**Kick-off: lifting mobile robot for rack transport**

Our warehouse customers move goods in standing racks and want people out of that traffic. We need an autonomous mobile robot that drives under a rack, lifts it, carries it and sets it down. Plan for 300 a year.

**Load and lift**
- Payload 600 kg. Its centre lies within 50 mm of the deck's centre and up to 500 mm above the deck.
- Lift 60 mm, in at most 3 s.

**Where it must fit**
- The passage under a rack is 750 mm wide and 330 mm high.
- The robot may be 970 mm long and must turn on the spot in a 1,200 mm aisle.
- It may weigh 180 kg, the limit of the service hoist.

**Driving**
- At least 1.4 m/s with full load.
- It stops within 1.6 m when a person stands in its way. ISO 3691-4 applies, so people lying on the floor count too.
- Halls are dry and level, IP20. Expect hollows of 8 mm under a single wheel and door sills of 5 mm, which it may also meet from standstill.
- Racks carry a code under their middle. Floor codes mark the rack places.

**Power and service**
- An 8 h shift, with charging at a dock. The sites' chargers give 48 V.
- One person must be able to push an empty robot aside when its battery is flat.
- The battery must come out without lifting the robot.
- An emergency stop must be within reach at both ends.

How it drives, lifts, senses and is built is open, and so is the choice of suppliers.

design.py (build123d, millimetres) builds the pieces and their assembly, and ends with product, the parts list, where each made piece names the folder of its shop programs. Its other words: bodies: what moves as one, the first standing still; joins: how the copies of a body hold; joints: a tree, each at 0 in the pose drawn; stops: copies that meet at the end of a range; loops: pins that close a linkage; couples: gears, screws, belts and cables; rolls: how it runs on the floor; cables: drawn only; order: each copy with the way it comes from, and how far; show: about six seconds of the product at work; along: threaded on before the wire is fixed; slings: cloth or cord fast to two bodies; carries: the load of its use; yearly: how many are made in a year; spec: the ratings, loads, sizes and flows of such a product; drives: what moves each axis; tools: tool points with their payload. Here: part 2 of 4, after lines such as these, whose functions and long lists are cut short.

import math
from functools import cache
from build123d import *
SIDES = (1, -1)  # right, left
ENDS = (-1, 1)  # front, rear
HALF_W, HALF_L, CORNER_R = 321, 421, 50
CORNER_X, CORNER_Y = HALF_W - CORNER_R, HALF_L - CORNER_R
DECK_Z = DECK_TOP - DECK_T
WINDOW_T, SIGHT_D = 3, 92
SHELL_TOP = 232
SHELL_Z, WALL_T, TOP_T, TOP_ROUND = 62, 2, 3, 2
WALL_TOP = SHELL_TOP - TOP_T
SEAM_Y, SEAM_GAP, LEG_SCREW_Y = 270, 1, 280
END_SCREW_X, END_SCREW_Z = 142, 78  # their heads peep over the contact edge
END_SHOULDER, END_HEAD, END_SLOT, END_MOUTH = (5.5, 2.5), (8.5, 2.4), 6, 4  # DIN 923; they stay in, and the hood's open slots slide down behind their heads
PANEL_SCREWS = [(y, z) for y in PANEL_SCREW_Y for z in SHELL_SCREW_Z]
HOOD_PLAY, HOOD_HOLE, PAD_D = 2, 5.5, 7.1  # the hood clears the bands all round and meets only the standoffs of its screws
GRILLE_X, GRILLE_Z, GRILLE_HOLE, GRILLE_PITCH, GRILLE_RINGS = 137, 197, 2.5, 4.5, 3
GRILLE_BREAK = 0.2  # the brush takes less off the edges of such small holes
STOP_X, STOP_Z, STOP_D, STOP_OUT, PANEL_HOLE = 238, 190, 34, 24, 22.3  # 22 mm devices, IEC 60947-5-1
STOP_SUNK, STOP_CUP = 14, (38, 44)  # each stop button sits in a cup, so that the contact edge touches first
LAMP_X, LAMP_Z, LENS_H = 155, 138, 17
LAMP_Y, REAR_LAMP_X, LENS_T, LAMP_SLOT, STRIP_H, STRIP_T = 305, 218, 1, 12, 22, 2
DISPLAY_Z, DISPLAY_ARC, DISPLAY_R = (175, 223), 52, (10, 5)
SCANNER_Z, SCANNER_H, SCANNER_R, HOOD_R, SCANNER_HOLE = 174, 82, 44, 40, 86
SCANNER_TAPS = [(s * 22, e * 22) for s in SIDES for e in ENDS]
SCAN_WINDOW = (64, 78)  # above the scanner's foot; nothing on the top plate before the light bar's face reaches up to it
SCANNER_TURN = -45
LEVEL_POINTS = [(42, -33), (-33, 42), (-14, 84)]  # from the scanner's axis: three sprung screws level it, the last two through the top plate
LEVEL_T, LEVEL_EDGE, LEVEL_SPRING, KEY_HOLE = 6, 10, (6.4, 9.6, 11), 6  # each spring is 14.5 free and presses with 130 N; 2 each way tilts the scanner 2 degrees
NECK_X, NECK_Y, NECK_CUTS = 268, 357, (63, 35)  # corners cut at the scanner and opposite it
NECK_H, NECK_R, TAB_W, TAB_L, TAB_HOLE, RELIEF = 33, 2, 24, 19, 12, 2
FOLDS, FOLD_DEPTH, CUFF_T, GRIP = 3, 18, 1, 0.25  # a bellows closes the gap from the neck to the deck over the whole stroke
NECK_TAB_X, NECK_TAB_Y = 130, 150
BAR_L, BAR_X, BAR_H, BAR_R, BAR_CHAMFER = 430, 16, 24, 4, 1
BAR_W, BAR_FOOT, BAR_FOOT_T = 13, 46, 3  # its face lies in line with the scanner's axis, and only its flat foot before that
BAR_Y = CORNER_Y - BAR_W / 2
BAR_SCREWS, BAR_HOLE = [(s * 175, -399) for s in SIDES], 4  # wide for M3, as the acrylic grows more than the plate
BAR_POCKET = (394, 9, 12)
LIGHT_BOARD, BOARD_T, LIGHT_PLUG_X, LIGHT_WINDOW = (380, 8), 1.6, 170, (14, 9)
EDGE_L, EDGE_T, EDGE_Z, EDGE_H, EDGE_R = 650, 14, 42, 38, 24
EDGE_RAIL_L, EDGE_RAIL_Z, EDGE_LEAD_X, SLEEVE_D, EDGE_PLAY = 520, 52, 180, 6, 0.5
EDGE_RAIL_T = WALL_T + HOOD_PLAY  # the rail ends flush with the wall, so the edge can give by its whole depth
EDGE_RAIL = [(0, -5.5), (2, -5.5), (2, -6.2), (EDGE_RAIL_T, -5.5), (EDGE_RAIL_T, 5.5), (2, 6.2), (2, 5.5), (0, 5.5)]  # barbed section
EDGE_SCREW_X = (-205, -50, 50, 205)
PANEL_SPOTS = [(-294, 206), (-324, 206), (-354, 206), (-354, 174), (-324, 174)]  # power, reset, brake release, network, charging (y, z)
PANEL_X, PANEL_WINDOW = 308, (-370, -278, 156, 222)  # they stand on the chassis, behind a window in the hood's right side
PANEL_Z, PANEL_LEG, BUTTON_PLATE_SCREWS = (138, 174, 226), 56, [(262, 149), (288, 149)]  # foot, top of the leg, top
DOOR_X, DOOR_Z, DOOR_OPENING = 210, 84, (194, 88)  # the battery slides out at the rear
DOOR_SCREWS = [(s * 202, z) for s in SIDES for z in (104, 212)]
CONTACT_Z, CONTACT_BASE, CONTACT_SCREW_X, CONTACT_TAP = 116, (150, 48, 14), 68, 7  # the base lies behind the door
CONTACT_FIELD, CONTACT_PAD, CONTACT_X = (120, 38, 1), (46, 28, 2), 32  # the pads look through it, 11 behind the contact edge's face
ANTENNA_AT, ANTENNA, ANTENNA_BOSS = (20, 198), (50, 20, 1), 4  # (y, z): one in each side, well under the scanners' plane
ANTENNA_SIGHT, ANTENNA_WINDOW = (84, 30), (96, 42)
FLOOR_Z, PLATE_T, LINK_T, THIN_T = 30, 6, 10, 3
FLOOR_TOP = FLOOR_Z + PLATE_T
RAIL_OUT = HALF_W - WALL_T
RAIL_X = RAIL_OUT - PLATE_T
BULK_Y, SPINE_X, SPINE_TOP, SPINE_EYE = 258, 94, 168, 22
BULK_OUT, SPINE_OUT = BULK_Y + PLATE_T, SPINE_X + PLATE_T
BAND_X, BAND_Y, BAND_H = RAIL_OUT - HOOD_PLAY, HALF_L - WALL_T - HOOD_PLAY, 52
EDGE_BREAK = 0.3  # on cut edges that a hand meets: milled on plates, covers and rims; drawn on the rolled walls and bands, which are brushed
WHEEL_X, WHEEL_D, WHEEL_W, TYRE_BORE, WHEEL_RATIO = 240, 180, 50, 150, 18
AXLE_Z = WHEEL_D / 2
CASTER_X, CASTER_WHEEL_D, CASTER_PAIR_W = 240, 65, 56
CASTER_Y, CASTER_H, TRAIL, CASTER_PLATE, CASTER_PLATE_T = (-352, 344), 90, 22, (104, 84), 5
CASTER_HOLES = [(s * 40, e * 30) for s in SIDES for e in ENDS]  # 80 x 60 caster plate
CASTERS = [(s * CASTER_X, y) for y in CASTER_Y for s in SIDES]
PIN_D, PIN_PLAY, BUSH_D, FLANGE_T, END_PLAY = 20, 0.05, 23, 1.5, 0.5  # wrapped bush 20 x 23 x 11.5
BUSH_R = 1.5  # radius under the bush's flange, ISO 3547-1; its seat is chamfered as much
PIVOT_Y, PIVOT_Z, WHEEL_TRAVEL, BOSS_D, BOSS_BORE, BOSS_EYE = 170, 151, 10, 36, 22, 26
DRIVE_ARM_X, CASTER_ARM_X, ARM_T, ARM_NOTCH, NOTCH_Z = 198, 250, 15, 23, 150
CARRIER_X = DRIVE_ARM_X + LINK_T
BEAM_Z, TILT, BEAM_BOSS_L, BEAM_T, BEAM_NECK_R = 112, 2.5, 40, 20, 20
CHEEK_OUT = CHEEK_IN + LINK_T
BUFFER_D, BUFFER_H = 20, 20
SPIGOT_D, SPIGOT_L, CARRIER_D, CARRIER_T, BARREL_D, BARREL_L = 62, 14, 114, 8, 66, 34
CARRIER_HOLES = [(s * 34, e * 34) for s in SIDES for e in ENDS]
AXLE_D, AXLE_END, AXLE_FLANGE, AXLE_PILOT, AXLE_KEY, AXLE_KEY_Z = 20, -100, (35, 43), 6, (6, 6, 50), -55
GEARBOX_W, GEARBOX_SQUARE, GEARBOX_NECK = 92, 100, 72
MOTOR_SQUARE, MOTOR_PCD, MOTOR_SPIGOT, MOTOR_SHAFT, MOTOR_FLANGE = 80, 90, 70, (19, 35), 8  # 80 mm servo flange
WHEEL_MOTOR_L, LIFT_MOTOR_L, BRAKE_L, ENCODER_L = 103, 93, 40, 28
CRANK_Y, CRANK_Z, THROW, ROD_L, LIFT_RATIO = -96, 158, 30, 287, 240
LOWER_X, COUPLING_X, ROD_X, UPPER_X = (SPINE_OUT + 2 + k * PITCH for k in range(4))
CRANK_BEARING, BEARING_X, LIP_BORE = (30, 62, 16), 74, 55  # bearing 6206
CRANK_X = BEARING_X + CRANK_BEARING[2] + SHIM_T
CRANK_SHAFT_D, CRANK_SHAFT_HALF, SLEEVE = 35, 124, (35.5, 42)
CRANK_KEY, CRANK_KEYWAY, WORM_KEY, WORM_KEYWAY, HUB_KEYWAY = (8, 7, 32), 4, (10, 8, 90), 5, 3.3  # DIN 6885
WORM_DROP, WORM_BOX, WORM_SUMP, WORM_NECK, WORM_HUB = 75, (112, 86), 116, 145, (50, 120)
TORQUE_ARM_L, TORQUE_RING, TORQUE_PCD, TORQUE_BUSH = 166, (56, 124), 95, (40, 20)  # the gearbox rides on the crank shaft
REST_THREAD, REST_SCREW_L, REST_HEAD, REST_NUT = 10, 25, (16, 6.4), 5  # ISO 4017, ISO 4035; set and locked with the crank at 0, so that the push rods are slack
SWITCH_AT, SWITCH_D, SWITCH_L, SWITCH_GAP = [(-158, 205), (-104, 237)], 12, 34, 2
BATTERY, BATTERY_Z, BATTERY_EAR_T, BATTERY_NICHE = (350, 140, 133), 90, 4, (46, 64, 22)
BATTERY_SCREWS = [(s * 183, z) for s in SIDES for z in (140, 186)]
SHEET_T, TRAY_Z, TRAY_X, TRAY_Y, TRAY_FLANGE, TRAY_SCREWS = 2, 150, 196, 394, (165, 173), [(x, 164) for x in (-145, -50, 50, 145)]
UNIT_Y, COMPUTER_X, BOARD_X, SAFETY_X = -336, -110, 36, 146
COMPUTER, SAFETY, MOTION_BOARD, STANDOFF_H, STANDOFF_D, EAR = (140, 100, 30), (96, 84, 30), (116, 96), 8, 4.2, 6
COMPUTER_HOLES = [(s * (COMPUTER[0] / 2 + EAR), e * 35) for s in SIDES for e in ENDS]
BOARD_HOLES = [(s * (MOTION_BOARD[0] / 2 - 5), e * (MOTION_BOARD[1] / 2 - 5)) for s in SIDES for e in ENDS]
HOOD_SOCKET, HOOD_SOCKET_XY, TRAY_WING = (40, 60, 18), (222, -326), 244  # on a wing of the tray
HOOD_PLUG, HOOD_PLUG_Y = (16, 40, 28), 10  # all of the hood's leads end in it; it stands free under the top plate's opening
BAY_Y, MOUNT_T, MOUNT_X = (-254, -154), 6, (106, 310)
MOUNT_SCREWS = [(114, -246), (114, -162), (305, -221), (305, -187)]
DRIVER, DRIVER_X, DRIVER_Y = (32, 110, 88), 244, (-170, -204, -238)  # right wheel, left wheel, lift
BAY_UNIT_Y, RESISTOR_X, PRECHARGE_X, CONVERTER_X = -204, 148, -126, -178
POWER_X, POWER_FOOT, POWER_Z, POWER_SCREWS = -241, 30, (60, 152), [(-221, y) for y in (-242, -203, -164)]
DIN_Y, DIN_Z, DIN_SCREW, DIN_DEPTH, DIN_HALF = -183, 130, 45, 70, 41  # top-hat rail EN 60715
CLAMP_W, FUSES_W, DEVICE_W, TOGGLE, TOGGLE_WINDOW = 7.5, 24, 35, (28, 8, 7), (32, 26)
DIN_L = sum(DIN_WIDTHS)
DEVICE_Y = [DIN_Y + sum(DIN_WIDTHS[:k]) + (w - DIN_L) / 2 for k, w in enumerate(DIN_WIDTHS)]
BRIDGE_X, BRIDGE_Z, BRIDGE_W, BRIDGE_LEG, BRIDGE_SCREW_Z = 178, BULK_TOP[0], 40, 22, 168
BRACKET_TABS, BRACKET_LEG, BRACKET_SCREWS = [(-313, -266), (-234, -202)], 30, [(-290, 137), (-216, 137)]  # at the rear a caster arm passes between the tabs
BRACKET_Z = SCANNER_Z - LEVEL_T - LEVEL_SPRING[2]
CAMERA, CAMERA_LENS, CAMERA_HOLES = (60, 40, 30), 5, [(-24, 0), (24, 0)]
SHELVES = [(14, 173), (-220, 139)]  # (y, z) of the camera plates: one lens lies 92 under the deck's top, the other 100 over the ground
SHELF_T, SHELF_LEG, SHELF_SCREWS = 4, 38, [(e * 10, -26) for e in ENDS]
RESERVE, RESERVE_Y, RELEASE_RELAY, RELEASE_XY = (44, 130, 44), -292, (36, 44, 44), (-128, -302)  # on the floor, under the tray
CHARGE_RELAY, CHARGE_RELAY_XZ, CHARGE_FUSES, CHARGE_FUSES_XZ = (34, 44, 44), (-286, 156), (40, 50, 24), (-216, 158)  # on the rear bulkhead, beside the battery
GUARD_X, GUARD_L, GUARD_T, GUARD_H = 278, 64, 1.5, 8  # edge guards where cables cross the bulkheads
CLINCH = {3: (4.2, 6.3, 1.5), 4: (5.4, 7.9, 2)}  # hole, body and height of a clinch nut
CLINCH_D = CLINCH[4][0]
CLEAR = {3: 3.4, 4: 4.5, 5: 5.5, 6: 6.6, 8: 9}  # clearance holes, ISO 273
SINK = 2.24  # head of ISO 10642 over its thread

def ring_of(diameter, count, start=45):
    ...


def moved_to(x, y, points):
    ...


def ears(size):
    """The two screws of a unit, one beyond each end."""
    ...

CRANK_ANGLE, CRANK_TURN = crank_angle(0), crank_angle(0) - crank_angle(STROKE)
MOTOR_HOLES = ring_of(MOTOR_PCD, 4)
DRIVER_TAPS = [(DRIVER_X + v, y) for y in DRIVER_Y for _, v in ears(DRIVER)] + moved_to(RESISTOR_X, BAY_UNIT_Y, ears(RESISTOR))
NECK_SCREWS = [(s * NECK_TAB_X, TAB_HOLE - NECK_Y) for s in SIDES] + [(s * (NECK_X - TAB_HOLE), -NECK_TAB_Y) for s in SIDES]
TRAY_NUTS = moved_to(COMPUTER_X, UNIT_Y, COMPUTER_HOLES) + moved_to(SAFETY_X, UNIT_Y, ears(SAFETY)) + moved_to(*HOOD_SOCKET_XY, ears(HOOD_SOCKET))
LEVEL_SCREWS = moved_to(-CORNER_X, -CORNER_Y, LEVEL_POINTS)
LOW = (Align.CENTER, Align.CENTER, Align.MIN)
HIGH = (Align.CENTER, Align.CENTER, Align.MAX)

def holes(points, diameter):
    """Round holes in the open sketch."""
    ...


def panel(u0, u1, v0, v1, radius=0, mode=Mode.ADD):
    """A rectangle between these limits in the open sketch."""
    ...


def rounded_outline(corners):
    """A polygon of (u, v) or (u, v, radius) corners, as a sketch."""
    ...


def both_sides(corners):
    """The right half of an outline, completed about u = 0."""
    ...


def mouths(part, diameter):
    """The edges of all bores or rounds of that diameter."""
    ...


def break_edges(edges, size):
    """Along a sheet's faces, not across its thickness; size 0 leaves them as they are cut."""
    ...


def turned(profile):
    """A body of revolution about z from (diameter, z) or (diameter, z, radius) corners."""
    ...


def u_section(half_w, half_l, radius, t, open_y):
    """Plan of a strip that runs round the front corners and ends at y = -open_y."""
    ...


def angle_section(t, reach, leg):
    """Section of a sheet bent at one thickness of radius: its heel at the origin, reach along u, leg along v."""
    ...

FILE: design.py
# ================================================================ Shell
def neck_plan(inset, radius):
    """The neck's whole outline, that far inside its outer face."""
    x, y, slant = NECK_X - inset, NECK_Y - inset, inset * (2 - math.sqrt(2))
    big, small = (cut - slant for cut in NECK_CUTS)
    front = [(-x, big - y, radius), (big - x, -y, radius), (x - small, -y, radius), (x, small - y, radius)]
    return rounded_outline(front + [(-u, -v, r) for u, v, r in front])


def scanner_opening():
    """About the front scanner's axis: round, and run on back to just before the neck."""
    r = SCANNER_HOLE / 2
    back = CORNER_X + CORNER_Y - NECK_X - NECK_Y + NECK_CUTS[0] - 2 * WALL_T  # x + y along its rear edge
    with BuildSketch() as opening:
        Circle(r)
        add(rounded_outline([(0, 0), (r, 0), (r, back - r, 6), (back - r, r, 6), (0, r)]))
    return opening.sketch


def make_top_plate():
    with BuildPart() as plate:
        with BuildSketch():
            RectangleRounded(2 * HALF_W, 2 * HALF_L, CORNER_R)
        extrude(amount=TOP_T)
        fillet(plate.edges().group_by(Axis.Z)[-1], TOP_ROUND)
        with BuildSketch():
            add(neck_plan(TAB_L + 2, 10))
            for e in ENDS:
                with Locations((e * CORNER_X, e * CORNER_Y)):
                    add(scanner_opening(), rotation=90 + 90 * e)
                with Locations(*[(e * x, e * y) for x, y in LEVEL_SCREWS[1:]]):
                    Circle(KEY_HOLE / 2)
                with Locations((-e * (BAR_X + LIGHT_PLUG_X), e * BAR_Y)):
                    RectangleRounded(*LIGHT_WINDOW, 3)
                with Locations(*[(e * x, e * y) for x, y in BAR_SCREWS]):
                    Circle(CLINCH[3][0] / 2)
                with Locations(*[(e * x, e * y) for x, y in NECK_SCREWS]):
                    Circle(CLINCH_D / 2)
        extrude(amount=TOP_T, mode=Mode.SUBTRACT)
    return plate.part


def make_neck():
    outer = NECK_R + WALL_T
    tab = angle_section(WALL_T, TAB_L, outer + RELIEF)
    roots = [Plane((s * NECK_TAB_X, -NECK_Y, 0), (0, 1, 0), (1, 0, 0)) for s in SIDES] + [Plane((s * NECK_X, -NECK_TAB_Y, 0), (-s, 0, 0), (0, s, 0)) for s in SIDES]
    with BuildPart() as neck:
        with BuildSketch():
            add(neck_plan(0, outer))
            add(neck_plan(WALL_T, NECK_R), mode=Mode.SUBTRACT)
            panel(-NECK_X, NECK_X, -SEAM_GAP / 2, NECK_Y, mode=Mode.SUBTRACT)
        extrude(amount=NECK_H)
        with Locations(*roots):
            Box(4 * WALL_T, 2 * (outer + RELIEF), TAB_W + 2 * RELIEF, mode=Mode.SUBTRACT)
        for root in roots:
            extrude(root.offset(-TAB_W / 2) * tab, amount=TAB_W)
        with Locations(*[(x, y, WALL_T) for x, y in NECK_SCREWS]):
            Hole(CLEAR[4] / 2, WALL_T)
    return neck.part


def corner_strip(start, inner, outer, height):
    """A round-ended strip about the front right corner's centre, between two radii; the lens begins at x = start."""
    longer = (height - LENS_H) / 2
    front, side = start - CORNER_X - longer + height / 2, CORNER_Y - LAMP_Y + longer - height / 2
    with BuildPart() as strip:
        with BuildSketch():
            add(rounded_outline([(front, -outer), (outer, -outer, outer), (outer, side), (inner, side), (inner, -inner, inner), (front, -inner)]))
        extrude(amount=height / 2, both=True)
        with Locations(Pos(front, -inner) * Rot(90, 0, 0), Pos(inner, side) * Rot(0, 90, 0)):
            Cylinder(height / 2, outer - inner, align=LOW)
    return strip.part


def display_opening():
    """The opening before the scanner's display, square to the rolled corner."""
    with BuildPart() as opening:
        with BuildSketch(Plane.XZ.rotated((0, 0, 270 + SCANNER_TURN - DISPLAY_ARC / 2))):
            panel(CORNER_R - WALL_T - 1, CORNER_R + 1, *DISPLAY_Z)
        revolve(axis=Axis.Z, revolution_arc=DISPLAY_ARC)
        for z, radius in zip(DISPLAY_Z, DISPLAY_R):
            fillet(opening.edges().filter_by(GeomType.LINE).filter_by(lambda e: abs(e.center().Z - z) < 0.01 and e.length < WALL_T + 3), radius)
    return opening.part


def end_wall(lamp_x, edge):
    slot = corner_strip(lamp_x, CORNER_R - WALL_T - 1, CORNER_R + 1, LAMP_SLOT)
    with BuildPart() as wall:
        extrude(Plane.XY.offset(SHELL_Z) * u_section(HALF_W, HALF_L, CORNER_R, WALL_T, SEAM_Y), amount=WALL_TOP - SHELL_Z)
        break_edges(wall.edges().group_by(Axis.Z)[0] + wall.edges().group_by(Axis.Y)[-1], edge)
        with Locations(Pos(CORNER_X, -CORNER_Y, LAMP_Z), Pos(-CORNER_X, -CORNER_Y, LAMP_Z) * Rot(0, 180, 0)):
            add(slot, mode=Mode.SUBTRACT)
        with Locations((-CORNER_X, -CORNER_Y)):
            add(display_opening(), mode=Mode.SUBTRACT)
        break_edges(wall.edges(Select.NEW), edge)
        with BuildSketch(Plane.XZ.offset(HALF_L)):
            with Locations((STOP_X, STOP_Z)):
                Circle(STOP_CUP[0] / 2)
            with Locations(*[(s * END_SCREW_X, END_SCREW_Z) for s in SIDES]):
                half, foot = END_SLOT / 2, SHELL_Z - END_SCREW_Z
                Circle(half)
                add(rounded_outline(both_sides([(half + END_MOUTH, foot), (half, foot + END_MOUTH), (half, 0)])))
        extrude(amount=-WALL_T, mode=Mode.SUBTRACT)
        break_edges(mouths(wall, STOP_CUP[0]).group_by(Axis.Y)[0], edge)
        with BuildSketch(Plane.YZ):
            with Locations((-LEG_SCREW_Y, END_SCREW_Z)):
                Circle(HOOD_HOLE / 2)
        extrude(amount=HALF_W, both=True, mode=Mode.SUBTRACT)
    return wall.part


def make_front_wall(edge=EDGE_BREAK):
    grille = [(0, 0)] + [p for k in range(1, GRILLE_RINGS + 1) for p in ring_of(2 * k * GRILLE_PITCH, 6 * k, 0)]
    with BuildPart() as wall:
        add(end_wall(LAMP_X, edge))
        with BuildSketch(Plane.XZ.offset(HALF_L)):
            with Locations(*[p for s in SIDES for p in moved_to(s * GRILLE_X, GRILLE_Z, grille)]):
                Circle(GRILLE_HOLE / 2)
        extrude(amount=-WALL_T, mode=Mode.SUBTRACT)
        break_edges(mouths(wall, GRILLE_HOLE).group_by(Axis.Y)[0], min(edge, GRILLE_BREAK))
        with BuildSketch(Plane.YZ.offset(HALF_W)):
            panel(*PANEL_WINDOW, 8)
        extrude(amount=2 * WALL_T, both=True, mode=Mode.SUBTRACT)
        break_edges(wall.edges(Select.NEW), edge)
    return wall.part


def make_rear_wall(edge=EDGE_BREAK):
    """Drawn as if at the front."""
    half, sill = DOOR_OPENING
    with BuildPart() as wall:
        add(end_wall(REAR_LAMP_X, edge))
        with BuildSketch(Plane.XZ.offset(HALF_L)):
            panel(-half, half, sill, SHELL_TOP + 10, 3)
        extrude(amount=2 * WALL_T, both=True, mode=Mode.SUBTRACT)
        break_edges(wall.edges(Select.NEW), edge)
        with BuildSketch(Plane.XZ.offset(HALF_L)):
            with Locations(*DOOR_SCREWS):
                Circle(CLINCH_D / 2)
        extrude(amount=-WALL_T, mode=Mode.SUBTRACT)
    return wall.part


def make_battery_door():
    """It carries the charging contacts"""
    with BuildPart() as door:
        with BuildSketch():
            panel(-DOOR_X, DOOR_X, DOOR_Z, WALL_TOP, 4)
            with Locations((0, CONTACT_Z)):
                RectangleRounded(CONTACT_FIELD[0] + 1, CONTACT_FIELD[1] + 1, 6, mode=Mode.SUBTRACT)
            holes(DOOR_SCREWS + [(s * CONTACT_SCREW_X, CONTACT_Z) for s in SIDES], CLEAR[4])
        extrude(amount=WALL_T)
    return door.part


def make_stop_cup():
    """z = 0 is the face that the button sits on"""
    (bore, outside), rim = STOP_CUP, STOP_SUNK - WALL_T
    return turned([(PANEL_HOLE, -WALL_T), (outside, -WALL_T), (outside, rim), (bore, rim), (bore, 0), (PANEL_HOLE, 0)])


def make_side_panel():
    with BuildPart() as side:
        with BuildSketch():
            panel(SEAM_GAP - SEAM_Y, SEAM_Y - SEAM_GAP, SHELL_Z, WALL_TOP - SEAM_GAP, 1)
            holes(PANEL_SCREWS, CLEAR[4])
            with Locations(ANTENNA_AT):
                RectangleRounded(*(size + 2 * SEAM_GAP for size in ANTENNA_WINDOW), 6 + SEAM_GAP, mode=Mode.SUBTRACT)
        extrude(amount=WALL_T)
    return side.part


def make_antenna_window():
    """It lies on the side rail, and the side panel passes over it"""
    with BuildPart() as pane:
        with BuildSketch():
            RectangleRounded(*ANTENNA_WINDOW, 6)
        extrude(amount=WINDOW_T)
    return pane.part


def make_breaker_panel():
    """The left side panel: a finger reaches the main breaker through it"""
    with BuildPart() as side:
        add(make_side_panel())
        with BuildSketch():
            with Locations((DEVICE_Y[2], DIN_Z)):
                RectangleRounded(*TOGGLE_WINDOW, 4)
        extrude(amount=WALL_T, mode=Mode.SUBTRACT)
    return side.part


def make_light_bar():
    """About the middle of its upright part; the foot lies toward -y."""
    with BuildPart() as bar:
        with BuildSketch():
            RectangleRounded(BAR_L, BAR_W, BAR_R)
        extrude(amount=BAR_H)
        chamfer(bar.edges().group_by(Axis.Z)[-1], BAR_CHAMFER)
        with BuildSketch():
            panel(-BAR_L / 2, BAR_L / 2, BAR_W / 2 - BAR_FOOT, BAR_W / 2, BAR_R)
            holes(moved_to(-BAR_X, BAR_Y, BAR_SCREWS), BAR_HOLE)
        extrude(amount=BAR_FOOT_T)
        with BuildSketch():
            SlotOverall(*BAR_POCKET[:2])
        extrude(amount=BAR_POCKET[2], mode=Mode.SUBTRACT)
    return bar.part


def make_corner_lens():
    return corner_strip(LAMP_X, CORNER_R, CORNER_R + LENS_T, LENS_H)


def make_rear_lens():
    """Shorter, beside the battery door"""
    return corner_strip(REAR_LAMP_X, CORNER_R, CORNER_R + LENS_T, LENS_H)


def make_edge_rail():
    """Along x; it stands on z = 0."""
    with BuildPart() as rail:
        with BuildSketch(Plane.YZ):
            add(rounded_outline([(v, u) for u, v in EDGE_RAIL]))
        extrude(amount=EDGE_RAIL_L / 2, both=True)
        with Locations(*[(x, 0, EDGE_RAIL_T) for x in EDGE_SCREW_X]):
            CounterSinkHole(CLEAR[4] / 2, 4 * SINK / 2, counter_sink_angle=90)
        with Locations((EDGE_LEAD_X, 0)):
            Hole(SLEEVE_D / 2)
    return rail.part


# ================================================================ Mounts and boards
def make_control_tray():
    heel = Plane((0, -BULK_OUT, TRAY_Z - SHEET_T), (0, 1, 0), (1, 0, 0))
    with BuildPart() as tray:
        extrude(heel * angle_section(SHEET_T, -16, TRAY_FLANGE[1] - TRAY_Z + SHEET_T), amount=TRAY_FLANGE[0], both=True)
        with BuildSketch(Plane.XY.offset(TRAY_Z)):
            panel(-TRAY_X, TRAY_WING, -BULK_OUT - 16, -TRAY_Y, 8)
        extrude(amount=-SHEET_T)
        with Locations(*[(x, y, TRAY_Z) for x, y in TRAY_NUTS]):
            Hole(CLINCH_D / 2, SHEET_T)
        with Locations(*[(x, y, TRAY_Z) for x, y in moved_to(BOARD_X, UNIT_Y, BOARD_HOLES)]):
            Hole(STANDOFF_D / 2, SHEET_T)
        with Locations(*[Pos(x, -BULK_OUT, z) * Rot(90, 0, 0) for x, z in TRAY_SCREWS]):
            Hole(CLEAR[6] / 2, SHEET_T)
    return tray.part


def make_driver_plate():
    """It spreads the drivers' heat into the floor."""
    with BuildPart() as plate:
        with BuildSketch():
            panel(*MOUNT_X, *BAY_Y, 6)
            holes(DRIVER_TAPS, 4)
        extrude(amount=MOUNT_T)
        with Locations(*[(x, y, MOUNT_T) for x, y in MOUNT_SCREWS]):
            CounterSinkHole(CLEAR[4] / 2, 4 * SINK / 2, counter_sink_angle=90)
    return plate.part


def make_power_plate():
    """An angle on the floor; the switchgear on it faces the left side."""
    (knuckle, top), front = POWER_Z, DIN_Y - DIN_L / 2
    heel = Plane((POWER_X, BAY_Y[1], FLOOR_TOP), (1, 0, 0), (0, -1, 0))
    with BuildPart() as plate:
        extrude(heel * angle_section(THIN_T, POWER_FOOT, knuckle - FLOOR_TOP), amount=BAY_Y[1] - front)
        with BuildSketch(Plane.YZ.offset(POWER_X)):
            panel(front, front + DIN_L, knuckle, top)
            holes([(DIN_Y + e * DIN_SCREW, DIN_Z) for e in ENDS], CLINCH_D)
        extrude(amount=THIN_T)
        with Locations(*[(x, y, FLOOR_TOP + THIN_T) for x, y in POWER_SCREWS]):
            Hole(CLEAR[4] / 2, THIN_T)
    return plate.part


def make_scanner_bracket():
    x0, x1, root, tip = BRACKET_TABS[0][0], BRACKET_TABS[1][1], -BULK_OUT - 14, -CORNER_Y - HOOD_R - 2
    with BuildPart() as bracket:
        for start, end in BRACKET_TABS:
            heel = Plane((start, -BULK_OUT, BRACKET_Z), (0, 1, 0), (1, 0, 0))
            extrude(heel * angle_section(SHELF_T, root + BULK_OUT, -BRACKET_LEG), amount=end - start)
        with BuildSketch(Plane.XY.offset(BRACKET_Z)):
            add(rounded_outline([(x0, root), (x1, root), (x1, root - 50, 20), (LEVEL_SCREWS[0][0] + LEVEL_EDGE, tip, LEVEL_EDGE), (x0, tip, HOOD_R)]))
            holes([(-CORNER_X, -CORNER_Y)], 36)
        extrude(amount=-SHELF_T)
        with Locations(*[(x, y, BRACKET_Z) for x, y in LEVEL_SCREWS]):
            Hole(2.5, SHELF_T)
        with Locations(*[Pos(x, -BULK_OUT, z) * Rot(90, 0, 0) for x, z in BRACKET_SCREWS]):
            Hole(CLEAR[6] / 2, SHELF_T)
    return bracket.part


def make_scanner_plate():
    """About the scanner's axis, which it carries on z = 0. The cones of the levelling screws centre it."""
    (x1, y0), (x0, _), (x2, y1) = LEVEL_POINTS
    e = LEVEL_EDGE
    with BuildPart() as plate:
        with BuildSketch():
            add(rounded_outline([(x0 - e, y0 - e, HOOD_R), (x1 + e, y0 - e, e), (x1 + e, e, 20), (x2 + e, y1 + e, e), (x0 - e, y1 + e, 20)]))
            holes(ring_of(2 * math.hypot(*SCANNER_TAPS[0]), 4, 45 + SCANNER_TURN), CLEAR[5])
        extrude(amount=-LEVEL_T)
        with Locations(*LEVEL_POINTS):
            CounterSinkHole(CLEAR[5] / 2, 5 * SINK / 2, counter_sink_angle=90)
    return plate.part


def make_button_plate():
    """An angle on the front bulkhead; its buttons and sockets stay when the hood comes off."""
    (foot, knuckle, top), root = PANEL_Z, -BULK_OUT - 12
    with BuildPart() as plate:
        extrude(Pos(PANEL_X, -BULK_OUT, foot) * angle_section(THIN_T, -PANEL_LEG, root + BULK_OUT), amount=knuckle - foot, dir=(0, 0, 1))
        with BuildSketch(Plane.YZ.offset(PANEL_X)):
            add(rounded_outline([(root, foot), (root, top, 4), (PANEL_WINDOW[0] - 4, top, 4), (PANEL_WINDOW[0] - 4, foot, 4)]))
            holes(PANEL_SPOTS, PANEL_HOLE)
        extrude(amount=-THIN_T)
        with Locations(*[Pos(x, -BULK_OUT, z) * Rot(-90, 0, 0) for x, z in BUTTON_PLATE_SCREWS]):
            Hole(CLEAR[6] / 2, THIN_T)
    return plate.part


def make_camera_plate():
    """A shelf on the left spine; z = 0 is its top, under the camera's middle."""
    with BuildPart() as plate:
        extrude(Plane.XZ * Pos(-SPINE_X, 0) * angle_section(SHELF_T, SPINE_X + CAMERA[0] / 2 + 3, -SHELF_LEG), amount=CAMERA[1] / 2, both=True)
        with Locations(*CAMERA_HOLES):
            Hole(2, SHELF_T)
        with Locations(*[Pos(-SPINE_X, y, z) * Rot(0, -90, 0) for y, z in SHELF_SCREWS]):
            Hole(2, SHELF_T)
    return plate.part


def make_cable_bridge():
    """Its top is at z = 0; the slots take cable ties."""
    t, y = SHEET_T, BULK_Y
    with BuildPart() as bridge:
        with BuildSketch(Plane.YZ):
            add(rounded_outline(both_sides([(y - t, -t, t), (y - t, -BRIDGE_LEG), (y, -BRIDGE_LEG), (y, 0, 2 * t)])))
        extrude(amount=BRIDGE_W / 2, both=True)
        with BuildSketch():
            with GridLocations(BRIDGE_W - 10, 90, 2, 6):
                SlotOverall(8, 3, rotation=90)
        extrude(amount=-t, mode=Mode.SUBTRACT)
        with Locations(Pos(0, 0, BRIDGE_SCREW_Z - BRIDGE_Z) * Rot(90, 0, 0)):
            Hole(CLINCH_D / 2)
    return bridge.part


def make_motion_board():
    with BuildPart() as board:
        with BuildSketch():
            Rectangle(*MOTION_BOARD)
            holes(BOARD_HOLES, 3.2)
        extrude(amount=BOARD_T)
    return board.part


def make_light_board():
    with BuildPart() as board:
        Box(*LIGHT_BOARD, BOARD_T, align=LOW)
    return board.part


# ================================================================ Standard parts
def hex_socket(top, across, depth):
    with Locations((0, 0, top)):
        add(hex_prism(across, -depth), mode=Mode.SUBTRACT)


def hex_prism(across, height):
    with BuildPart() as prism:
        with BuildSketch():
            RegularPolygon(across / 2, 6, major_radius=False)
        extrude(amount=height)
    return prism.part

def screw(d, length, head, key):
    """head: (diameter, z) corners from the shank upward."""
    with BuildPart() as part:
        add(turned([(0, -length), (0.8 * d, -length), (d, 0.1 * d - length), *head, (0, head[-1][1])]))
        hex_socket(head[-1][1], key, 0.4 * d)
    return part.part


@cache
def cap_screw(d, length):  # ISO 4762
    head, key = {4: (7, 3), 5: (8.5, 4), 6: (10, 5), 8: (13, 6)}[d]
    return screw(d, length, [(d, 0), (head, 0), (head, 0.9 * d), (0.9 * head, d)], key)


@cache
def button_screw(d, length):  # ISO 7380
    head, key = {3: (5.7, 2), 4: (7.6, 2.5), 5: (9.5, 3), 6: (10.5, 4)}[d]
    return screw(d, length, [(d, 0), (head, 0), (head, 0.08 * d), (0.85 * head, 0.3 * d), (0.45 * head, 0.55 * d)], key)


@cache
def sunk_screw(d, length):  # ISO 10642
    return screw(d, length, [(d, (d - SINK * d) / 2), (SINK * d, 0)], {4: 2.5, 5: 3, 6: 4}[d])


def make_end_screw():  # DIN 923
    (shoulder, length), (head, height) = END_SHOULDER, END_HEAD
    with BuildPart() as part:
        add(turned([(0, -6), (3.2, -6), (4, -5.6), (4, 0), (shoulder, 0), (shoulder, length), (head, length), (head, length + height - 0.4), (head - 0.8, length + height), (0, length + height)]))
        with Locations((0, 0, length + height)):
            Box(head, 1, 1.2, align=HIGH, mode=Mode.SUBTRACT)
    return part.part


def make_rest_screw():  # ISO 4017
    with BuildPart() as part:
        add(turned([(0, -REST_SCREW_L), (REST_THREAD - 1.2, -REST_SCREW_L), (REST_THREAD, 0.6 - REST_SCREW_L), (REST_THREAD, 0), (0, 0)]))
        add(hex_prism(*REST_HEAD))
    return part.part


@cache
def clinch_nut(d):
    hole, body, height = CLINCH[d]
    return turned([(d, -0.9), (hole, -0.9), (hole, 0), (body, 0), (body, height), (d, height)])


def make_edge_guard():
    """Along x; z = 0 is the edge that it grips."""
    half = PLATE_T / 2
    with BuildPart() as guard:
        with BuildSketch(Plane.YZ):
            add(rounded_outline(both_sides([(half - GRIP, 0), (half - GRIP, GUARD_T - GUARD_H), (half + GUARD_T, GUARD_T - GUARD_H), (half + GUARD_T, GUARD_T, 2.5)])))
        extrude(amount=GUARD_L / 2, both=True)
    return guard.part


@cache
def ring(bore, outside, width):
    with BuildPart() as part:
        Cylinder(outside / 2, width, align=LOW)
        Hole(bore / 2)
    return part.part


@cache
def thin_nut(thread, across, height):
    with BuildPart() as nut:
        add(hex_prism(across, height))
        Hole(thread / 2)
    return nut.part


@cache
def circlip(bore, outside, width):
    with BuildPart() as clip:
        add(ring(bore, outside, width))
        Box(outside / 2, 3, width, align=(Align.MIN, Align.CENTER, Align.MIN), mode=Mode.SUBTRACT)
    return clip.part


@cache
def key(width, height, length, square_end=False):
    """DIN 6885, along z, standing on x = 0."""
    with BuildPart() as part:
        with BuildSketch(Plane.YZ):
            SlotOverall(length, width, rotation=90)
            if square_end:
                Rectangle(width, length / 2, align=(Align.CENTER, Align.MIN))
        extrude(amount=height)
    return part.part


def bearing_rings(bore, outside, width):
    """Inner ring with its balls, and outer ring with its seals."""
    step = (outside - bore) / 7
    inner, outer = bore + 2 * step, outside - 2 * step
    return (turned([(bore, 0), (inner, 0), (inner, 3), (outer - 0.2, 3), (outer - 0.2, width - 3), (inner, width - 3), (inner, width), (bore, width)]),
            turned([(outer, 0), (outside, 0), (outside, width), (outer, width), (outer, width - 0.6), (inner + 0.4, width - 0.6), (inner + 0.4, width - 2.9),
                    (outer, width - 2.9), (outer, 2.9), (inner + 0.4, 2.9), (inner + 0.4, 0.6), (outer, 0.6)]))


def make_bush():
    """z = 0 is the face of its seat."""
    d = BUSH_D + 0.04
    return turned([(PIN_D, -LINK_T), (d - 1, -LINK_T), (d, 1 - LINK_T), (d, 0, BUSH_R), (30, 0), (30, FLANGE_T), (PIN_D, FLANGE_T, BUSH_R + FLANGE_T)])


def make_buffer():
    return turned([(0, -PLATE_T), (6, -PLATE_T), (6, 0), (BUFFER_D, 0), (BUFFER_D, BUFFER_H), (0, BUFFER_H)])


def make_tyre():
    with BuildPart() as tyre:
        add(ring(TYRE_BORE, WHEEL_D, WHEEL_W))
        fillet(mouths(tyre, WHEEL_D), 6)
    return tyre.part


# ================================================================ Casters; z = 0 is the top of the plate
CASTER_AXLE = (0, -TRAIL, CASTER_WHEEL_D / 2 - CASTER_H)


def make_caster_plate():
    with BuildPart() as plate:
        with BuildSketch():
            RectangleRounded(*CASTER_PLATE, 12)
            holes(CASTER_HOLES, CLEAR[8])
        extrude(amount=-CASTER_PLATE_T)
        Cylinder(33, 14, align=HIGH)
        add(turned([(0, -14), (40.2, -14), (40.2, -11), (54.2, -11), (54.2, -5.8), (0, -5.8)]), mode=Mode.SUBTRACT)
    return plate.part


def make_caster_fork():
    inside, (_, y, z) = CASTER_PAIR_W / 2 + 0.3, CASTER_AXLE
    with BuildPart() as fork:
        add(turned([(0, -22), (66, -22), (66, -14.1), (40, -14.1), (40, -10.9), (54, -10.9), (54, -5.9), (0, -5.9)]))
        with BuildSketch(Plane.YZ):
            add(rounded_outline([(-22, -16), (20, -16), (20, -26, 8), (y + 3, z - 9, 8), (y - 12, z - 9, 8)]))
        extrude(amount=inside + 3, both=True)
        with Locations((0, 0, -22)):
            Box(2 * inside, 80, CASTER_H, align=HIGH, mode=Mode.SUBTRACT)
        with Locations(Pos(CASTER_AXLE) * Rot(0, 90, 0)):
            Cylinder(5.97, 2 * inside)
            Cylinder(9, 1.6)
    return fork.part


def make_caster_wheel():
    with BuildPart() as wheel:
        add(ring(12, CASTER_WHEEL_D, CASTER_PAIR_W / 2 - 1))
        fillet(mouths(wheel, CASTER_WHEEL_D), 7)
    return wheel.part


# ================================================================ Servo motors, flange at z = 0, shaft toward +z
SERVO_PLUG_L, POWER_PLUG_Z, ENCODER_PLUGS = 20, -52, (-14, 14)  # a wheel's encoder has a second plug, for its safety track


def servo_section(length, plug_w, plugs):
    """A length of the 80 mm frame, fluted for the flange screws, with its plugs at (y, z) toward +x."""
    with BuildPart() as section:
        with BuildSketch():
            Rectangle(MOTOR_SQUARE, MOTOR_SQUARE)
            with GridLocations(MOTOR_SQUARE, MOTOR_SQUARE, 2, 2):
                RectangleRounded(32, 32, 8, mode=Mode.SUBTRACT)
        extrude(amount=-length)
        with Locations(*[((MOTOR_SQUARE + SERVO_PLUG_L) / 2, y, z) for y, z in plugs]):
            Box(SERVO_PLUG_L, plug_w, plug_w)
    return section.part


def servo_stator(length):
    with BuildPart() as stator:
        add(servo_section(length, 20, [(0, POWER_PLUG_Z)]))
        with BuildSketch():
            RectangleRounded(MOTOR_SQUARE, MOTOR_SQUARE, 6)
            holes(MOTOR_HOLES, CLEAR[6])
        extrude(amount=-MOTOR_FLANGE)
        Cylinder(MOTOR_SPIGOT / 2 - 0.02, 3, align=LOW)
        add(turned([(0, -length), (15.1, -length), (15.1, 11.9 - length), (45, 11.9 - length), (45, -15.9), (20.1, -15.9), (20.1, 3), (0, 3)]), mode=Mode.SUBTRACT)
    return stator.part


def servo_rotor(length):
    (d, out), tail = MOTOR_SHAFT, -length - BRAKE_L - 10
    with BuildPart() as rotor:
        add(turned([(0, tail), (15, tail), (15, 12 - length), (44, 12 - length), (44, -16), (20, -16), (20, 3), (d, 3), (d, out), (0, out)]))
        with Locations((d / 2 - 3.5, 0, 20)):
            add(key(6, 6, 24))
    return rotor.part


def make_brake():
    with BuildPart() as brake:
        add(servo_section(BRAKE_L, 12, [(0, -BRAKE_L / 2)]))
        Hole(7.6)
    return brake.part


def servo_encoder(plugs):
    with BuildPart() as encoder:
        add(servo_section(ENCODER_L, 14, [(y, -ENCODER_L / 2) for y in plugs]))
        Hole(7.6, 11)
    return encoder.part


def input_shaft(profile):
    """A gearbox's input, in the motor's coordinates: a keyed hub, then its gear as a plain body."""
    d, out = MOTOR_SHAFT
    with BuildPart() as shaft:
        add(turned([(d, 4), (32, 4), (32, out + 3), *profile, (0, profile[-1][1]), (0, out + 0.5), (d, out + 0.5)]))
        Box(d / 2 + 2.8, 6, out, align=(Align.MIN, Align.CENTER, Align.MIN), mode=Mode.SUBTRACT)
    return shaft.part


def motor_seat(place, room):
    """Cuts the spigot, the input's room and the tapped holes for a servo into the open part."""
    with Locations(place):
        add(turned([(0, 0), (MOTOR_SPIGOT, 0), (MOTOR_SPIGOT, 3.9), (32.1, 3.9), (32.1, MOTOR_SHAFT[1] + 3.1), *room, (0, room[-1][1])]), mode=Mode.SUBTRACT)
        with Locations(*MOTOR_HOLES):
            Cylinder(3, 15, align=LOW, mode=Mode.SUBTRACT)


# ================================================================ Gearboxes, output along z, motor toward +x
WHEEL_INPUT = Location(Plane((GEARBOX_NECK, 0, -GEARBOX_W / 2), (0, 0, 1), (-1, 0, 0)))
WORM_INPUT = Location(Plane((WORM_NECK, -WORM_DROP, 0), (0, 0, 1), (-1, 0, 0)))


def make_wheel_gearbox():
    with BuildPart() as housing:
        with BuildSketch():
            RectangleRounded(GEARBOX_SQUARE, GEARBOX_SQUARE, 22)
        extrude(amount=-GEARBOX_W)
        with BuildSketch(Plane(WHEEL_INPUT)):
            RectangleRounded(MOTOR_SQUARE, MOTOR_SQUARE, 6)
        extrude(amount=GEARBOX_NECK - 30)
        add(turned([(0, -GEARBOX_W), (35.1, -GEARBOX_W), (35.1, -70.1), (66, -70.1), (66, -21.9), (35.1, -21.9), (35.1, -5), (SPIGOT_D, -5), (SPIGOT_D, 0), (0, 0)]), mode=Mode.SUBTRACT)
        motor_seat(WHEEL_INPUT, [(20, MOTOR_SHAFT[1] + 3.1), (20, 45)])
        with Locations(*CARRIER_HOLES):
            Hole(4, 16)
    return housing.part


def hollow_output(profile, bore, width, depth):
    with BuildPart() as output:
        add(turned([(bore, profile[0][1]), *profile, (bore, profile[-1][1])]))
        Box(bore / 2 + depth, width, 400, align=(Align.MIN, Align.CENTER, Align.CENTER), mode=Mode.SUBTRACT)
    return output.part


def make_crown_wheel():
    return hollow_output([(35, -GEARBOX_W), (35, -70), (42, -70), (42, -62), (35, -62), (35, -36.5), (62, -36.5), (62, -28), (42, -28), (42, -22), (35, -22), (35, -8)], AXLE_D, AXLE_KEY[0], 2.8)


def make_pinion():
    return input_shaft([(18, MOTOR_SHAFT[1] + 3), (18, 53)])


def make_lift_gearbox():
    width, half = WORM_BOX
    with BuildPart() as housing:
        with BuildSketch():
            add(rounded_outline(both_sides([(half, -WORM_SUMP, 12), (half, half, 12)])))
        extrude(amount=width / 2, both=True)
        with BuildSketch(Plane(WORM_INPUT)):
            RectangleRounded(MOTOR_SQUARE, MOTOR_SQUARE, 6)
        extrude(amount=WORM_NECK - half)
        with BuildSketch(*[Plane.XY.offset(s * width / 2) for s in SIDES]):  # cast ribs round the bearing bosses
            panel(10 - half, half - 10, -98, half - 10, 8)
            Circle(56, mode=Mode.SUBTRACT)
            Rectangle(2 * half, 8, mode=Mode.SUBTRACT)
            Rectangle(8, 4 * half, mode=Mode.SUBTRACT)
        extrude(amount=14, both=True, mode=Mode.SUBTRACT)
        Cylinder(WORM_HUB[0] / 2 + 0.05, WORM_HUB[1], mode=Mode.SUBTRACT)
        Cylinder(64, 60.2, mode=Mode.SUBTRACT)
        motor_seat(WORM_INPUT, [(31, MOTOR_SHAFT[1] + 3.1), (31, WORM_NECK + 60.1)])
        with Locations(*[(x, y, width / 2) for x, y in ring_of(TORQUE_PCD, 4)]):
            Hole(4, 18)
    return housing.part


def make_worm_wheel():
    hub, length = WORM_HUB
    half = [(120, 15), (60, 15), (60, 30), (hub, 30), (hub, length / 2)]
    return hollow_output([(d, -z) for d, z in half[::-1]] + half, CRANK_SHAFT_D, WORM_KEY[0], HUB_KEYWAY)


def make_worm():
    return input_shaft([(20, MOTOR_SHAFT[1] + 3), (20, WORM_NECK - 30), (29, WORM_NECK - 30), (29, WORM_NECK + 30), (20, WORM_NECK + 30), (20, WORM_NECK + 60)])


# ================================================================ Electric units, each standing on z = 0
# Each socket is drawn with its latching plug in it
PLUG_L, TERMINAL_L, BATTERY_PLUG_L = 24, 14, 28
DRIVER_SOCKETS = {name: (0, 16 * k - 40) for k, name in enumerate(("motor", "supply", "encoder", "resistor", "STO", "CAN"))}
CONVERTER_SOCKETS, PRECHARGE_SOCKETS = [(-14, -24), (-14, 24), (-14, 0), (14, -16), (14, 16), (14, 0)], [(0, -14), (0, 14)]
RESERVE_SOCKETS, RELEASE_SOCKETS = [(0, 44), (0, 20)], [(-10, 14), (10, 14), (-10, -14), (10, -14), (10, 0)]
CHARGE_RELAY_SOCKETS, CHARGE_FUSE_SOCKETS = [(9, -16), (-9, -16), (0, 14)], [(x, y) for y in (-18, 18) for x in (10, -10)]
HOOD_SOCKETS = [(-14, -8), (-14, -22), (-2, -22)]
HOOD_LEADS = [(x, HOOD_PLUG_Y + y) for y in range(-16, 17, 8) for x in (-4, 4)]
COMPUTER_SOCKETS = [(x, y) for y in (36, 16, -4) for x in (-52, -18, 16, 50)]
SAFETY_SOCKETS = [(x, y) for y in (30, 10, -10, -30) for x in range(-40, 41, 16)]
BATTERY_SOCKETS = [(BATTERY_NICHE[0] / 2 - BATTERY[0] / 2, BATTERY[1] / 2 - BATTERY_NICHE[1], 32 + 18 * k) for k in range(6)]


def eared_box(size, screws):
    with BuildPart() as box:
        with BuildSketch():
            RectangleRounded(size[0], size[1], 3)
        extrude(amount=size[2])
        with BuildSketch():
            for x, y in screws:
                if abs(x) > size[0] / 2:
                    panel(0, x + math.copysign(5, x), y - 10, y + 10, 3)
                else:
                    panel(x - 8, x + 8, 0, y + math.copysign(5, y), 3)
            holes(screws, CLEAR[4])
        extrude(amount=THIN_T)
    return box.part


def top_unit(size, sockets, plug_w, plug_l, screws=None):
    with BuildPart() as unit:
        add(eared_box(size, screws or ears(size)))
        with Locations(*[(x, y, size[2]) for x, y in sockets]):
            Box(plug_w, plug_w, plug_l, align=LOW)
    return unit.part


def make_computer():
    with BuildPart() as computer:
        add(top_unit(COMPUTER, COMPUTER_SOCKETS, 14, PLUG_L, COMPUTER_HOLES))
        with Locations((0, -32, COMPUTER[2])):
            with GridLocations(8, 0, 16, 1):
                Box(4, 36, 10, align=HIGH, mode=Mode.SUBTRACT)
    return computer.part


def make_battery():
    """Its ears lie at the front; its plugs, in a niche, and its grip face the door."""
    (w, l, h), (niche_w, niche_l, niche_z) = BATTERY, BATTERY_NICHE
    screws = moved_to(0, -BATTERY_Z, BATTERY_SCREWS)
    with BuildPart() as battery:
        Box(w, l, h, align=LOW)
        with BuildSketch(Plane.XZ.offset(l / 2)):
            panel(-w / 2 - 16, w / 2 + 16, screws[0][1] - 10, screws[1][1] + 10, 3)
            holes(screws, CLEAR[6])
        extrude(amount=-BATTERY_EAR_T)
        with BuildSketch(Plane.XY.offset(niche_z)):
            panel(-w / 2, niche_w - w / 2, l / 2 - niche_l, l / 2)
        extrude(amount=h, mode=Mode.SUBTRACT)
        with Locations(*BATTERY_SOCKETS):
            Box(16, BATTERY_PLUG_L, 16, align=(Align.CENTER, Align.MIN, Align.CENTER))
        with BuildSketch(Plane.YZ):  # grip
            panel(l / 2 - 24, l / 2, h - 55, h - 30)
            panel(l / 2 - 24, l / 2 - 6, h - 55, h - 12)
        extrude(amount=50, both=True, mode=Mode.SUBTRACT)
    return battery.part


def make_hood_plug():
    """Its latch lies toward -x."""
    with BuildPart() as plug:
        with BuildSketch():
            RectangleRounded(*HOOD_PLUG[:2], 2)
        extrude(amount=HOOD_PLUG[2])
        with Locations((-HOOD_PLUG[0] / 2, 0, 0)):
            Box(6, 10, 18, align=LOW)
    return plug.part


def make_din_rail():
    with BuildPart() as rail:
        with BuildSketch(Plane.YZ):
            add(rounded_outline(both_sides([(13.5, 0), (13.5, 6.5), (17.5, 6.5), (17.5, 7.5), (12.5, 7.5), (12.5, 1)])))
        extrude(amount=DIN_L / 2, both=True)
        with Locations(*[(e * DIN_SCREW, 0) for e in ENDS]):
            Hole(CLEAR[4] / 2)
    return rail.part


def rail_device(width, half=DIN_HALF, depth=DIN_DEPTH):
    """half: from the rail's middle to the terminals."""
    with BuildPart() as device:
        with BuildSketch(Plane.YZ):
            add(rounded_outline(both_sides([(13.6, 7.5), (17.5, 7.5), (17.5, 6.5), (16.8, 6.5), (16.8, 4), (half, 4), (half, depth - 6), (22, depth - 6), (22, depth)])))
        extrude(amount=width / 2 - 0.1, both=True)
    return device.part


def make_breaker():
    with BuildPart() as breaker:
        add(rail_device(DEVICE_W))
        with Locations((0, -4, DIN_DEPTH)):
            Box(*TOGGLE, align=LOW)
    return breaker.part


def make_camera():
    with BuildPart() as camera:
        with BuildSketch():
            RectangleRounded(*CAMERA[:2], 4)
            holes(CAMERA_HOLES, CLEAR[4])
        extrude(amount=CAMERA[2])
        Cylinder(11, CAMERA[2] + CAMERA_LENS, align=LOW)
        with Locations((-CAMERA[0] / 2, 0, CAMERA[2] / 2)):
            Box(PLUG_L, 14, 14, align=(Align.MAX, Align.CENTER, Align.CENTER))
    return camera.part


def make_proximity_switch():
    """Its face is at z = 0."""
    return turned([(0, -SWITCH_L), (10, -SWITCH_L), (10, 6 - SWITCH_L), (SWITCH_D, 6 - SWITCH_L), (SWITCH_D, 0), (0, 0)])


# ================================================================ Scanner; its display looks toward -y
DISPLAY_FACE, DISPLAY = 38, (34, 2, 24)
SCANNER_BODY_H = 52
STATUS_LAMPS = {"red": [(-11, 21), (11, 10)], "yellow": [(0, 21), (-11, 10)], "green": [(11, 21)], "grey": [(0, 10)]}


def make_scanner():
    with BuildPart() as scanner:
        with BuildSketch():
            Circle(SCANNER_R)
            panel(-SCANNER_R, SCANNER_R, 0, 50)
            panel(-SCANNER_R, SCANNER_R, -DISPLAY_FACE, -2 * SCANNER_R, mode=Mode.SUBTRACT)
        extrude(amount=SCANNER_BODY_H)
        add(turned([(0, SCANNER_BODY_H), (2 * HOOD_R - 16, SCANNER_BODY_H), (2 * HOOD_R - 16, SCAN_WINDOW[0]), (2 * HOOD_R, SCAN_WINDOW[1]), (2 * HOOD_R, SCANNER_H), (0, SCANNER_H)]))
        with Locations((0, -DISPLAY_FACE, 39)):
            Box(12, 3, 20)
        with Locations(*[Pos(s * 22, 50, 24) * Rot(90, 0, 0) for s in SIDES]):  # M12 plugs
            Cylinder(7, PLUG_L, align=HIGH)
        with Locations(*SCANNER_TAPS):
            Cylinder(2.5, 9, align=LOW, mode=Mode.SUBTRACT)
    return scanner.part


def make_scanner_display():
    with BuildPart() as display:
        with BuildSketch(Plane.XZ.offset(DISPLAY_FACE)):
            panel(-DISPLAY[0] / 2, DISPLAY[0] / 2, 4, 4 + DISPLAY[2], 3)
        extrude(amount=DISPLAY[1])
    return display.part


def make_status_lamp():
    with BuildPart() as lamp:
        Cylinder(3.2, 1, align=LOW)
    return lamp.part


# ================================================================ Fittings of the shell; z = 0 is its outer face, +z points out
def make_stop_button():
    with BuildPart() as button:
        add(turned([(0, -14), (22, -14), (22, 0), (29, 0), (29, STOP_OUT - 15), (STOP_D, STOP_OUT - 14), (STOP_D, STOP_OUT), (0, STOP_OUT)]))
        fillet(button.edges().group_by(Axis.Z)[-1], 2)
    return button.part


def make_stop_block():
    with BuildPart() as block:
        with Locations((0, 0, -WALL_T)):
            Cylinder(15, 14, align=HIGH)
            Hole(11, 13)
        with Locations((0, 0, -WALL_T - 14)):
            Box(30, 30, 26, align=HIGH)
    return block.part


def panel_device(bezel, out):
    return turned([(0, -30), (16, -30), (16, -20), (22, -20), (22, 0), (bezel, 0), (bezel, out - 1), (bezel - 2, out), (18, out), (18, out - 0.6), (0, out - 0.6)])


def make_speaker():
    """z = 0 is its rim."""
    return turned([(0, -16), (26, -16), (26, -8), (45, -3), (45, 0), (36, 0), (12, -5), (0, -5)])


def make_antenna():
    """z = 0 is its sticky face; the boss holds its lead."""
    with BuildPart() as antenna:
        with BuildSketch():
            RectangleRounded(*ANTENNA[:2], 2)
        extrude(amount=-ANTENNA[2])
        Box(10, 8, ANTENNA_BOSS, align=HIGH)
    return antenna.part


def make_contact_base():
    """z = 0 is the door's inner face."""
    with BuildPart() as base:
        with BuildSketch():
            RectangleRounded(*CONTACT_BASE[:2], 6)
        extrude(amount=-CONTACT_BASE[2])
        with BuildSketch():
            RectangleRounded(*CONTACT_FIELD[:2], 6)
        extrude(amount=CONTACT_FIELD[2])
        with Locations(*[(s * CONTACT_SCREW_X, 0) for s in SIDES]):
            Cylinder(2, CONTACT_TAP, align=HIGH, mode=Mode.SUBTRACT)
    return base.part


def make_contact_pad():
    with BuildPart() as pad:
        with BuildSketch():
            RectangleRounded(*CONTACT_PAD[:2], 4)
        extrude(amount=CONTACT_PAD[2])
    return pad.part


def make_neck_seal():
    """A bellows, folded; z = 0 is the neck's top edge, which it clips on."""
    def strip(outer, inner):
        return neck_plan(outer, NECK_R + WALL_T - outer) - neck_plan(inner, NECK_R + WALL_T - inner)

    top = DECK_Z - SHELL_TOP - NECK_H - CUFF_T
    creases = [(GUARD_T + k * (top - GUARD_T) / (2 * FOLDS), k % 2 * FOLD_DEPTH) for k in range(2 * FOLDS + 1)]
    with BuildPart() as seal:
        loft([Plane.XY.offset(z) * neck_plan(inset, NECK_R + WALL_T) for z, inset in creases], ruled=True)
        loft([Plane.XY.offset(z) * neck_plan(inset + WALL_T, NECK_R) for z, inset in creases], ruled=True, mode=Mode.SUBTRACT)
        extrude(Plane.XY.offset(top) * (neck_plan(-FOLD_DEPTH, NECK_R + WALL_T) - neck_plan(WALL_T, NECK_R)), amount=CUFF_T, dir=(0, 0, 1))
        extrude(Plane.XY.offset(GUARD_T) * strip(-GUARD_T, WALL_T + GUARD_T), amount=GUARD_H, dir=(0, 0, -1))
        extrude(strip(GRIP, WALL_T - GRIP), amount=GUARD_H, dir=(0, 0, -1), mode=Mode.SUBTRACT)
    return seal.part


def make_contact_edge():
    """The front one, in place. Its foot reaches under the hood and snaps over the rail; the hood slides down behind the rest. Its chamber isn't drawn"""
    face, back = HALF_L + EDGE_T, HALF_L + EDGE_PLAY
    with BuildPart() as edge:
        with BuildSketch(Plane.XY.offset(EDGE_Z)):
            panel(-EDGE_L / 2, EDGE_L / 2, -face, 2 * EDGE_R + 2 - face, EDGE_R)
            panel(-EDGE_L / 2, EDGE_L / 2, EDGE_R - face, 0, mode=Mode.SUBTRACT)
            RectangleRounded(2 * (HALF_W + EDGE_PLAY), 2 * back, CORNER_R + EDGE_PLAY, mode=Mode.SUBTRACT)
            panel(EDGE_T - EDGE_L / 2, EDGE_L / 2 - EDGE_T, -back, 0, mode=Mode.SUBTRACT)
        extrude(amount=EDGE_H)
        with BuildSketch(Plane.XY.offset(EDGE_Z)):
            panel(-CORNER_X, CORNER_X, -back, -BAND_Y)
        extrude(amount=SHELL_Z - EDGE_PLAY - EDGE_Z)
        with BuildSketch(Plane.YZ):
            add(rounded_outline([(-BAND_Y - u, EDGE_RAIL_Z + v) for u, v in EDGE_RAIL]))
        extrude(amount=EDGE_RAIL_L / 2 + 0.5, both=True, mode=Mode.SUBTRACT)
        with Locations(*[Pos(s * END_SCREW_X, -back, END_SCREW_Z) * Rot(90, 0, 0) for s in SIDES]):
            Cylinder(END_HEAD[0] / 2 + EDGE_PLAY, END_HEAD[1] + EDGE_PLAY, align=LOW, mode=Mode.SUBTRACT)
    return edge.part


# ================================================================ Places
def along_x(x, y, z, side=1):
    """On that side of the robot, with the piece's z outward and its x toward the rear."""
    return Location(Plane((side * x, y, z), (0, 1, 0), (side, 0, 0)))


def facing_in(x, y, z, side=1):
    """On that side, with the piece's z inward and its y up."""
    return Location(Plane((side * x, y, z), (0, -side, 0), (-side, 0, 0)))


def along_y(x, y, z, way):
    """With the piece's z toward that end and its y up."""
    return Location(Plane((x, y, z), (-way, 0, 0), (0, way, 0)))


def lengthwise(x, t, side, y=0, z=0, angle=0):
    """A plate drawn in (y, z), its inner face x from the middle."""
    return along_x(x if side > 0 else -x - t, y, z) * Rot(0, 0, angle)


def on(place, points, z=0):
    return [place * Pos(x, y, z) for x, y in points]


OVER = Rot(180, 0, 0)
AT_ENDS = [Location(), Rot(0, 0, 180)]  # what is drawn at the front (or right), and its twin
CARRIERS = [along_x(CARRIER_X, 0, AXLE_Z, s) for s in SIDES]
GEARBOXES = [along_x(DRIVE_ARM_X, 0, AXLE_Z, s) for s in SIDES]
WORM_BOX_AT = along_x(0, CRANK_Y, CRANK_Z)
MOTORS = [box * WHEEL_INPUT for box in GEARBOXES] + [WORM_BOX_AT * WORM_INPUT]
CRANK_AT = WORM_BOX_AT * Rot(0, 0, CRANK_ANGLE - 180)
CRANKS = [CRANK_AT * turn * Pos(0, 0, CRANK_X) for turn in (Location(), OVER)]
PEDESTALS, BEARINGS = ([along_x(x, CRANK_Y, CRANK_Z, s) for s in SIDES] for x in (SPINE_OUT, BEARING_X))
TORQUE_ARM_AT = WORM_BOX_AT * Pos(0, 0, WORM_BOX[0] / 2)
CASTER_AT = [Pos(x, y, CASTER_H) for x, y in CASTERS]
KEEPERS = [along_x(RAIL_X, PIVOT_Y, PIVOT_Z, s) * Rot(0, 0, -90) for s in SIDES] + [along_y(0, CASTER_Y[0] - CHEEK_OUT, BEAM_Z, -1)]
CORNERS = [Pos(s * CORNER_X, e * CORNER_Y, LAMP_Z) * Rot(180 * (e > 0), 180 * (s < 0), 0) for e in ENDS for s in SIDES]
SCANNERS = [end * Pos(-CORNER_X, -CORNER_Y, SCANNER_Z) * Rot(0, 0, SCANNER_TURN) for end in AT_ENDS]
BARS = [end * Pos(BAR_X, -BAR_Y, SHELL_TOP) for end in AT_ENDS]
STOPS = [end * along_y(STOP_X, STOP_SUNK - HALF_L, STOP_Z, -1) for end in AT_ENDS]
EDGE_RAILS = [end * along_y(0, -BAND_Y, EDGE_RAIL_Z, -1) for end in AT_ENDS]
PANEL_DEVICES = [along_x(PANEL_X, y, z) for y, z in PANEL_SPOTS]
DOOR_AT = along_y(0, HALF_L, 0, 1)
CONTACTS_AT = DOOR_AT * Pos(0, CONTACT_Z, 0)
ANTENNAS = [along_x(RAIL_OUT, *ANTENNA_AT, s) for s in SIDES]
RESERVE_AT, RELEASE_AT, HOOD_SOCKET_AT = Pos(0, RESERVE_Y, FLOOR_TOP) * Rot(0, 0, 90), Pos(*RELEASE_XY, FLOOR_TOP), Pos(*HOOD_SOCKET_XY, TRAY_Z)
CHARGE_RELAY_AT, CHARGE_FUSES_AT = (along_y(x, BULK_OUT, z, 1) for x, z in (CHARGE_RELAY_XZ, CHARGE_FUSES_XZ))
BATTERY_AT = Pos(0, BULK_OUT + BATTERY[1] / 2, BATTERY_Z)
MOUNT_TOP = FLOOR_TOP + MOUNT_T
DRIVERS = [Pos(DRIVER_X, y, MOUNT_TOP) * Rot(0, 0, 90) for y in DRIVER_Y]
RESISTOR_AT, CONVERTER_AT, PRECHARGE_AT = (Pos(x, BAY_UNIT_Y, z) for x, z in ((RESISTOR_X, MOUNT_TOP), (CONVERTER_X, FLOOR_TOP), (PRECHARGE_X, FLOOR_TOP)))
DIN_AT, *DIN_DEVICES = (along_x(-POWER_X, y, DIN_Z, -1) for y in (DIN_Y, *DEVICE_Y))
COMPUTER_AT, BOARD_AT, SAFETY_AT = (Pos(x, UNIT_Y, TRAY_Z) for x in (COMPUTER_X, BOARD_X, SAFETY_X))
CAMERAS = [Pos(0, *SHELVES[0]), Pos(0, *SHELVES[1]) * Pos(0, 0, -SHELF_T) * OVER]
SWITCHES = [along_x(COUPLING_X - SWITCH_GAP, y, z) for y, z in SWITCH_AT]
END_NAMES, SIDE_NAMES = ("front", "rear"), ("right", "left")
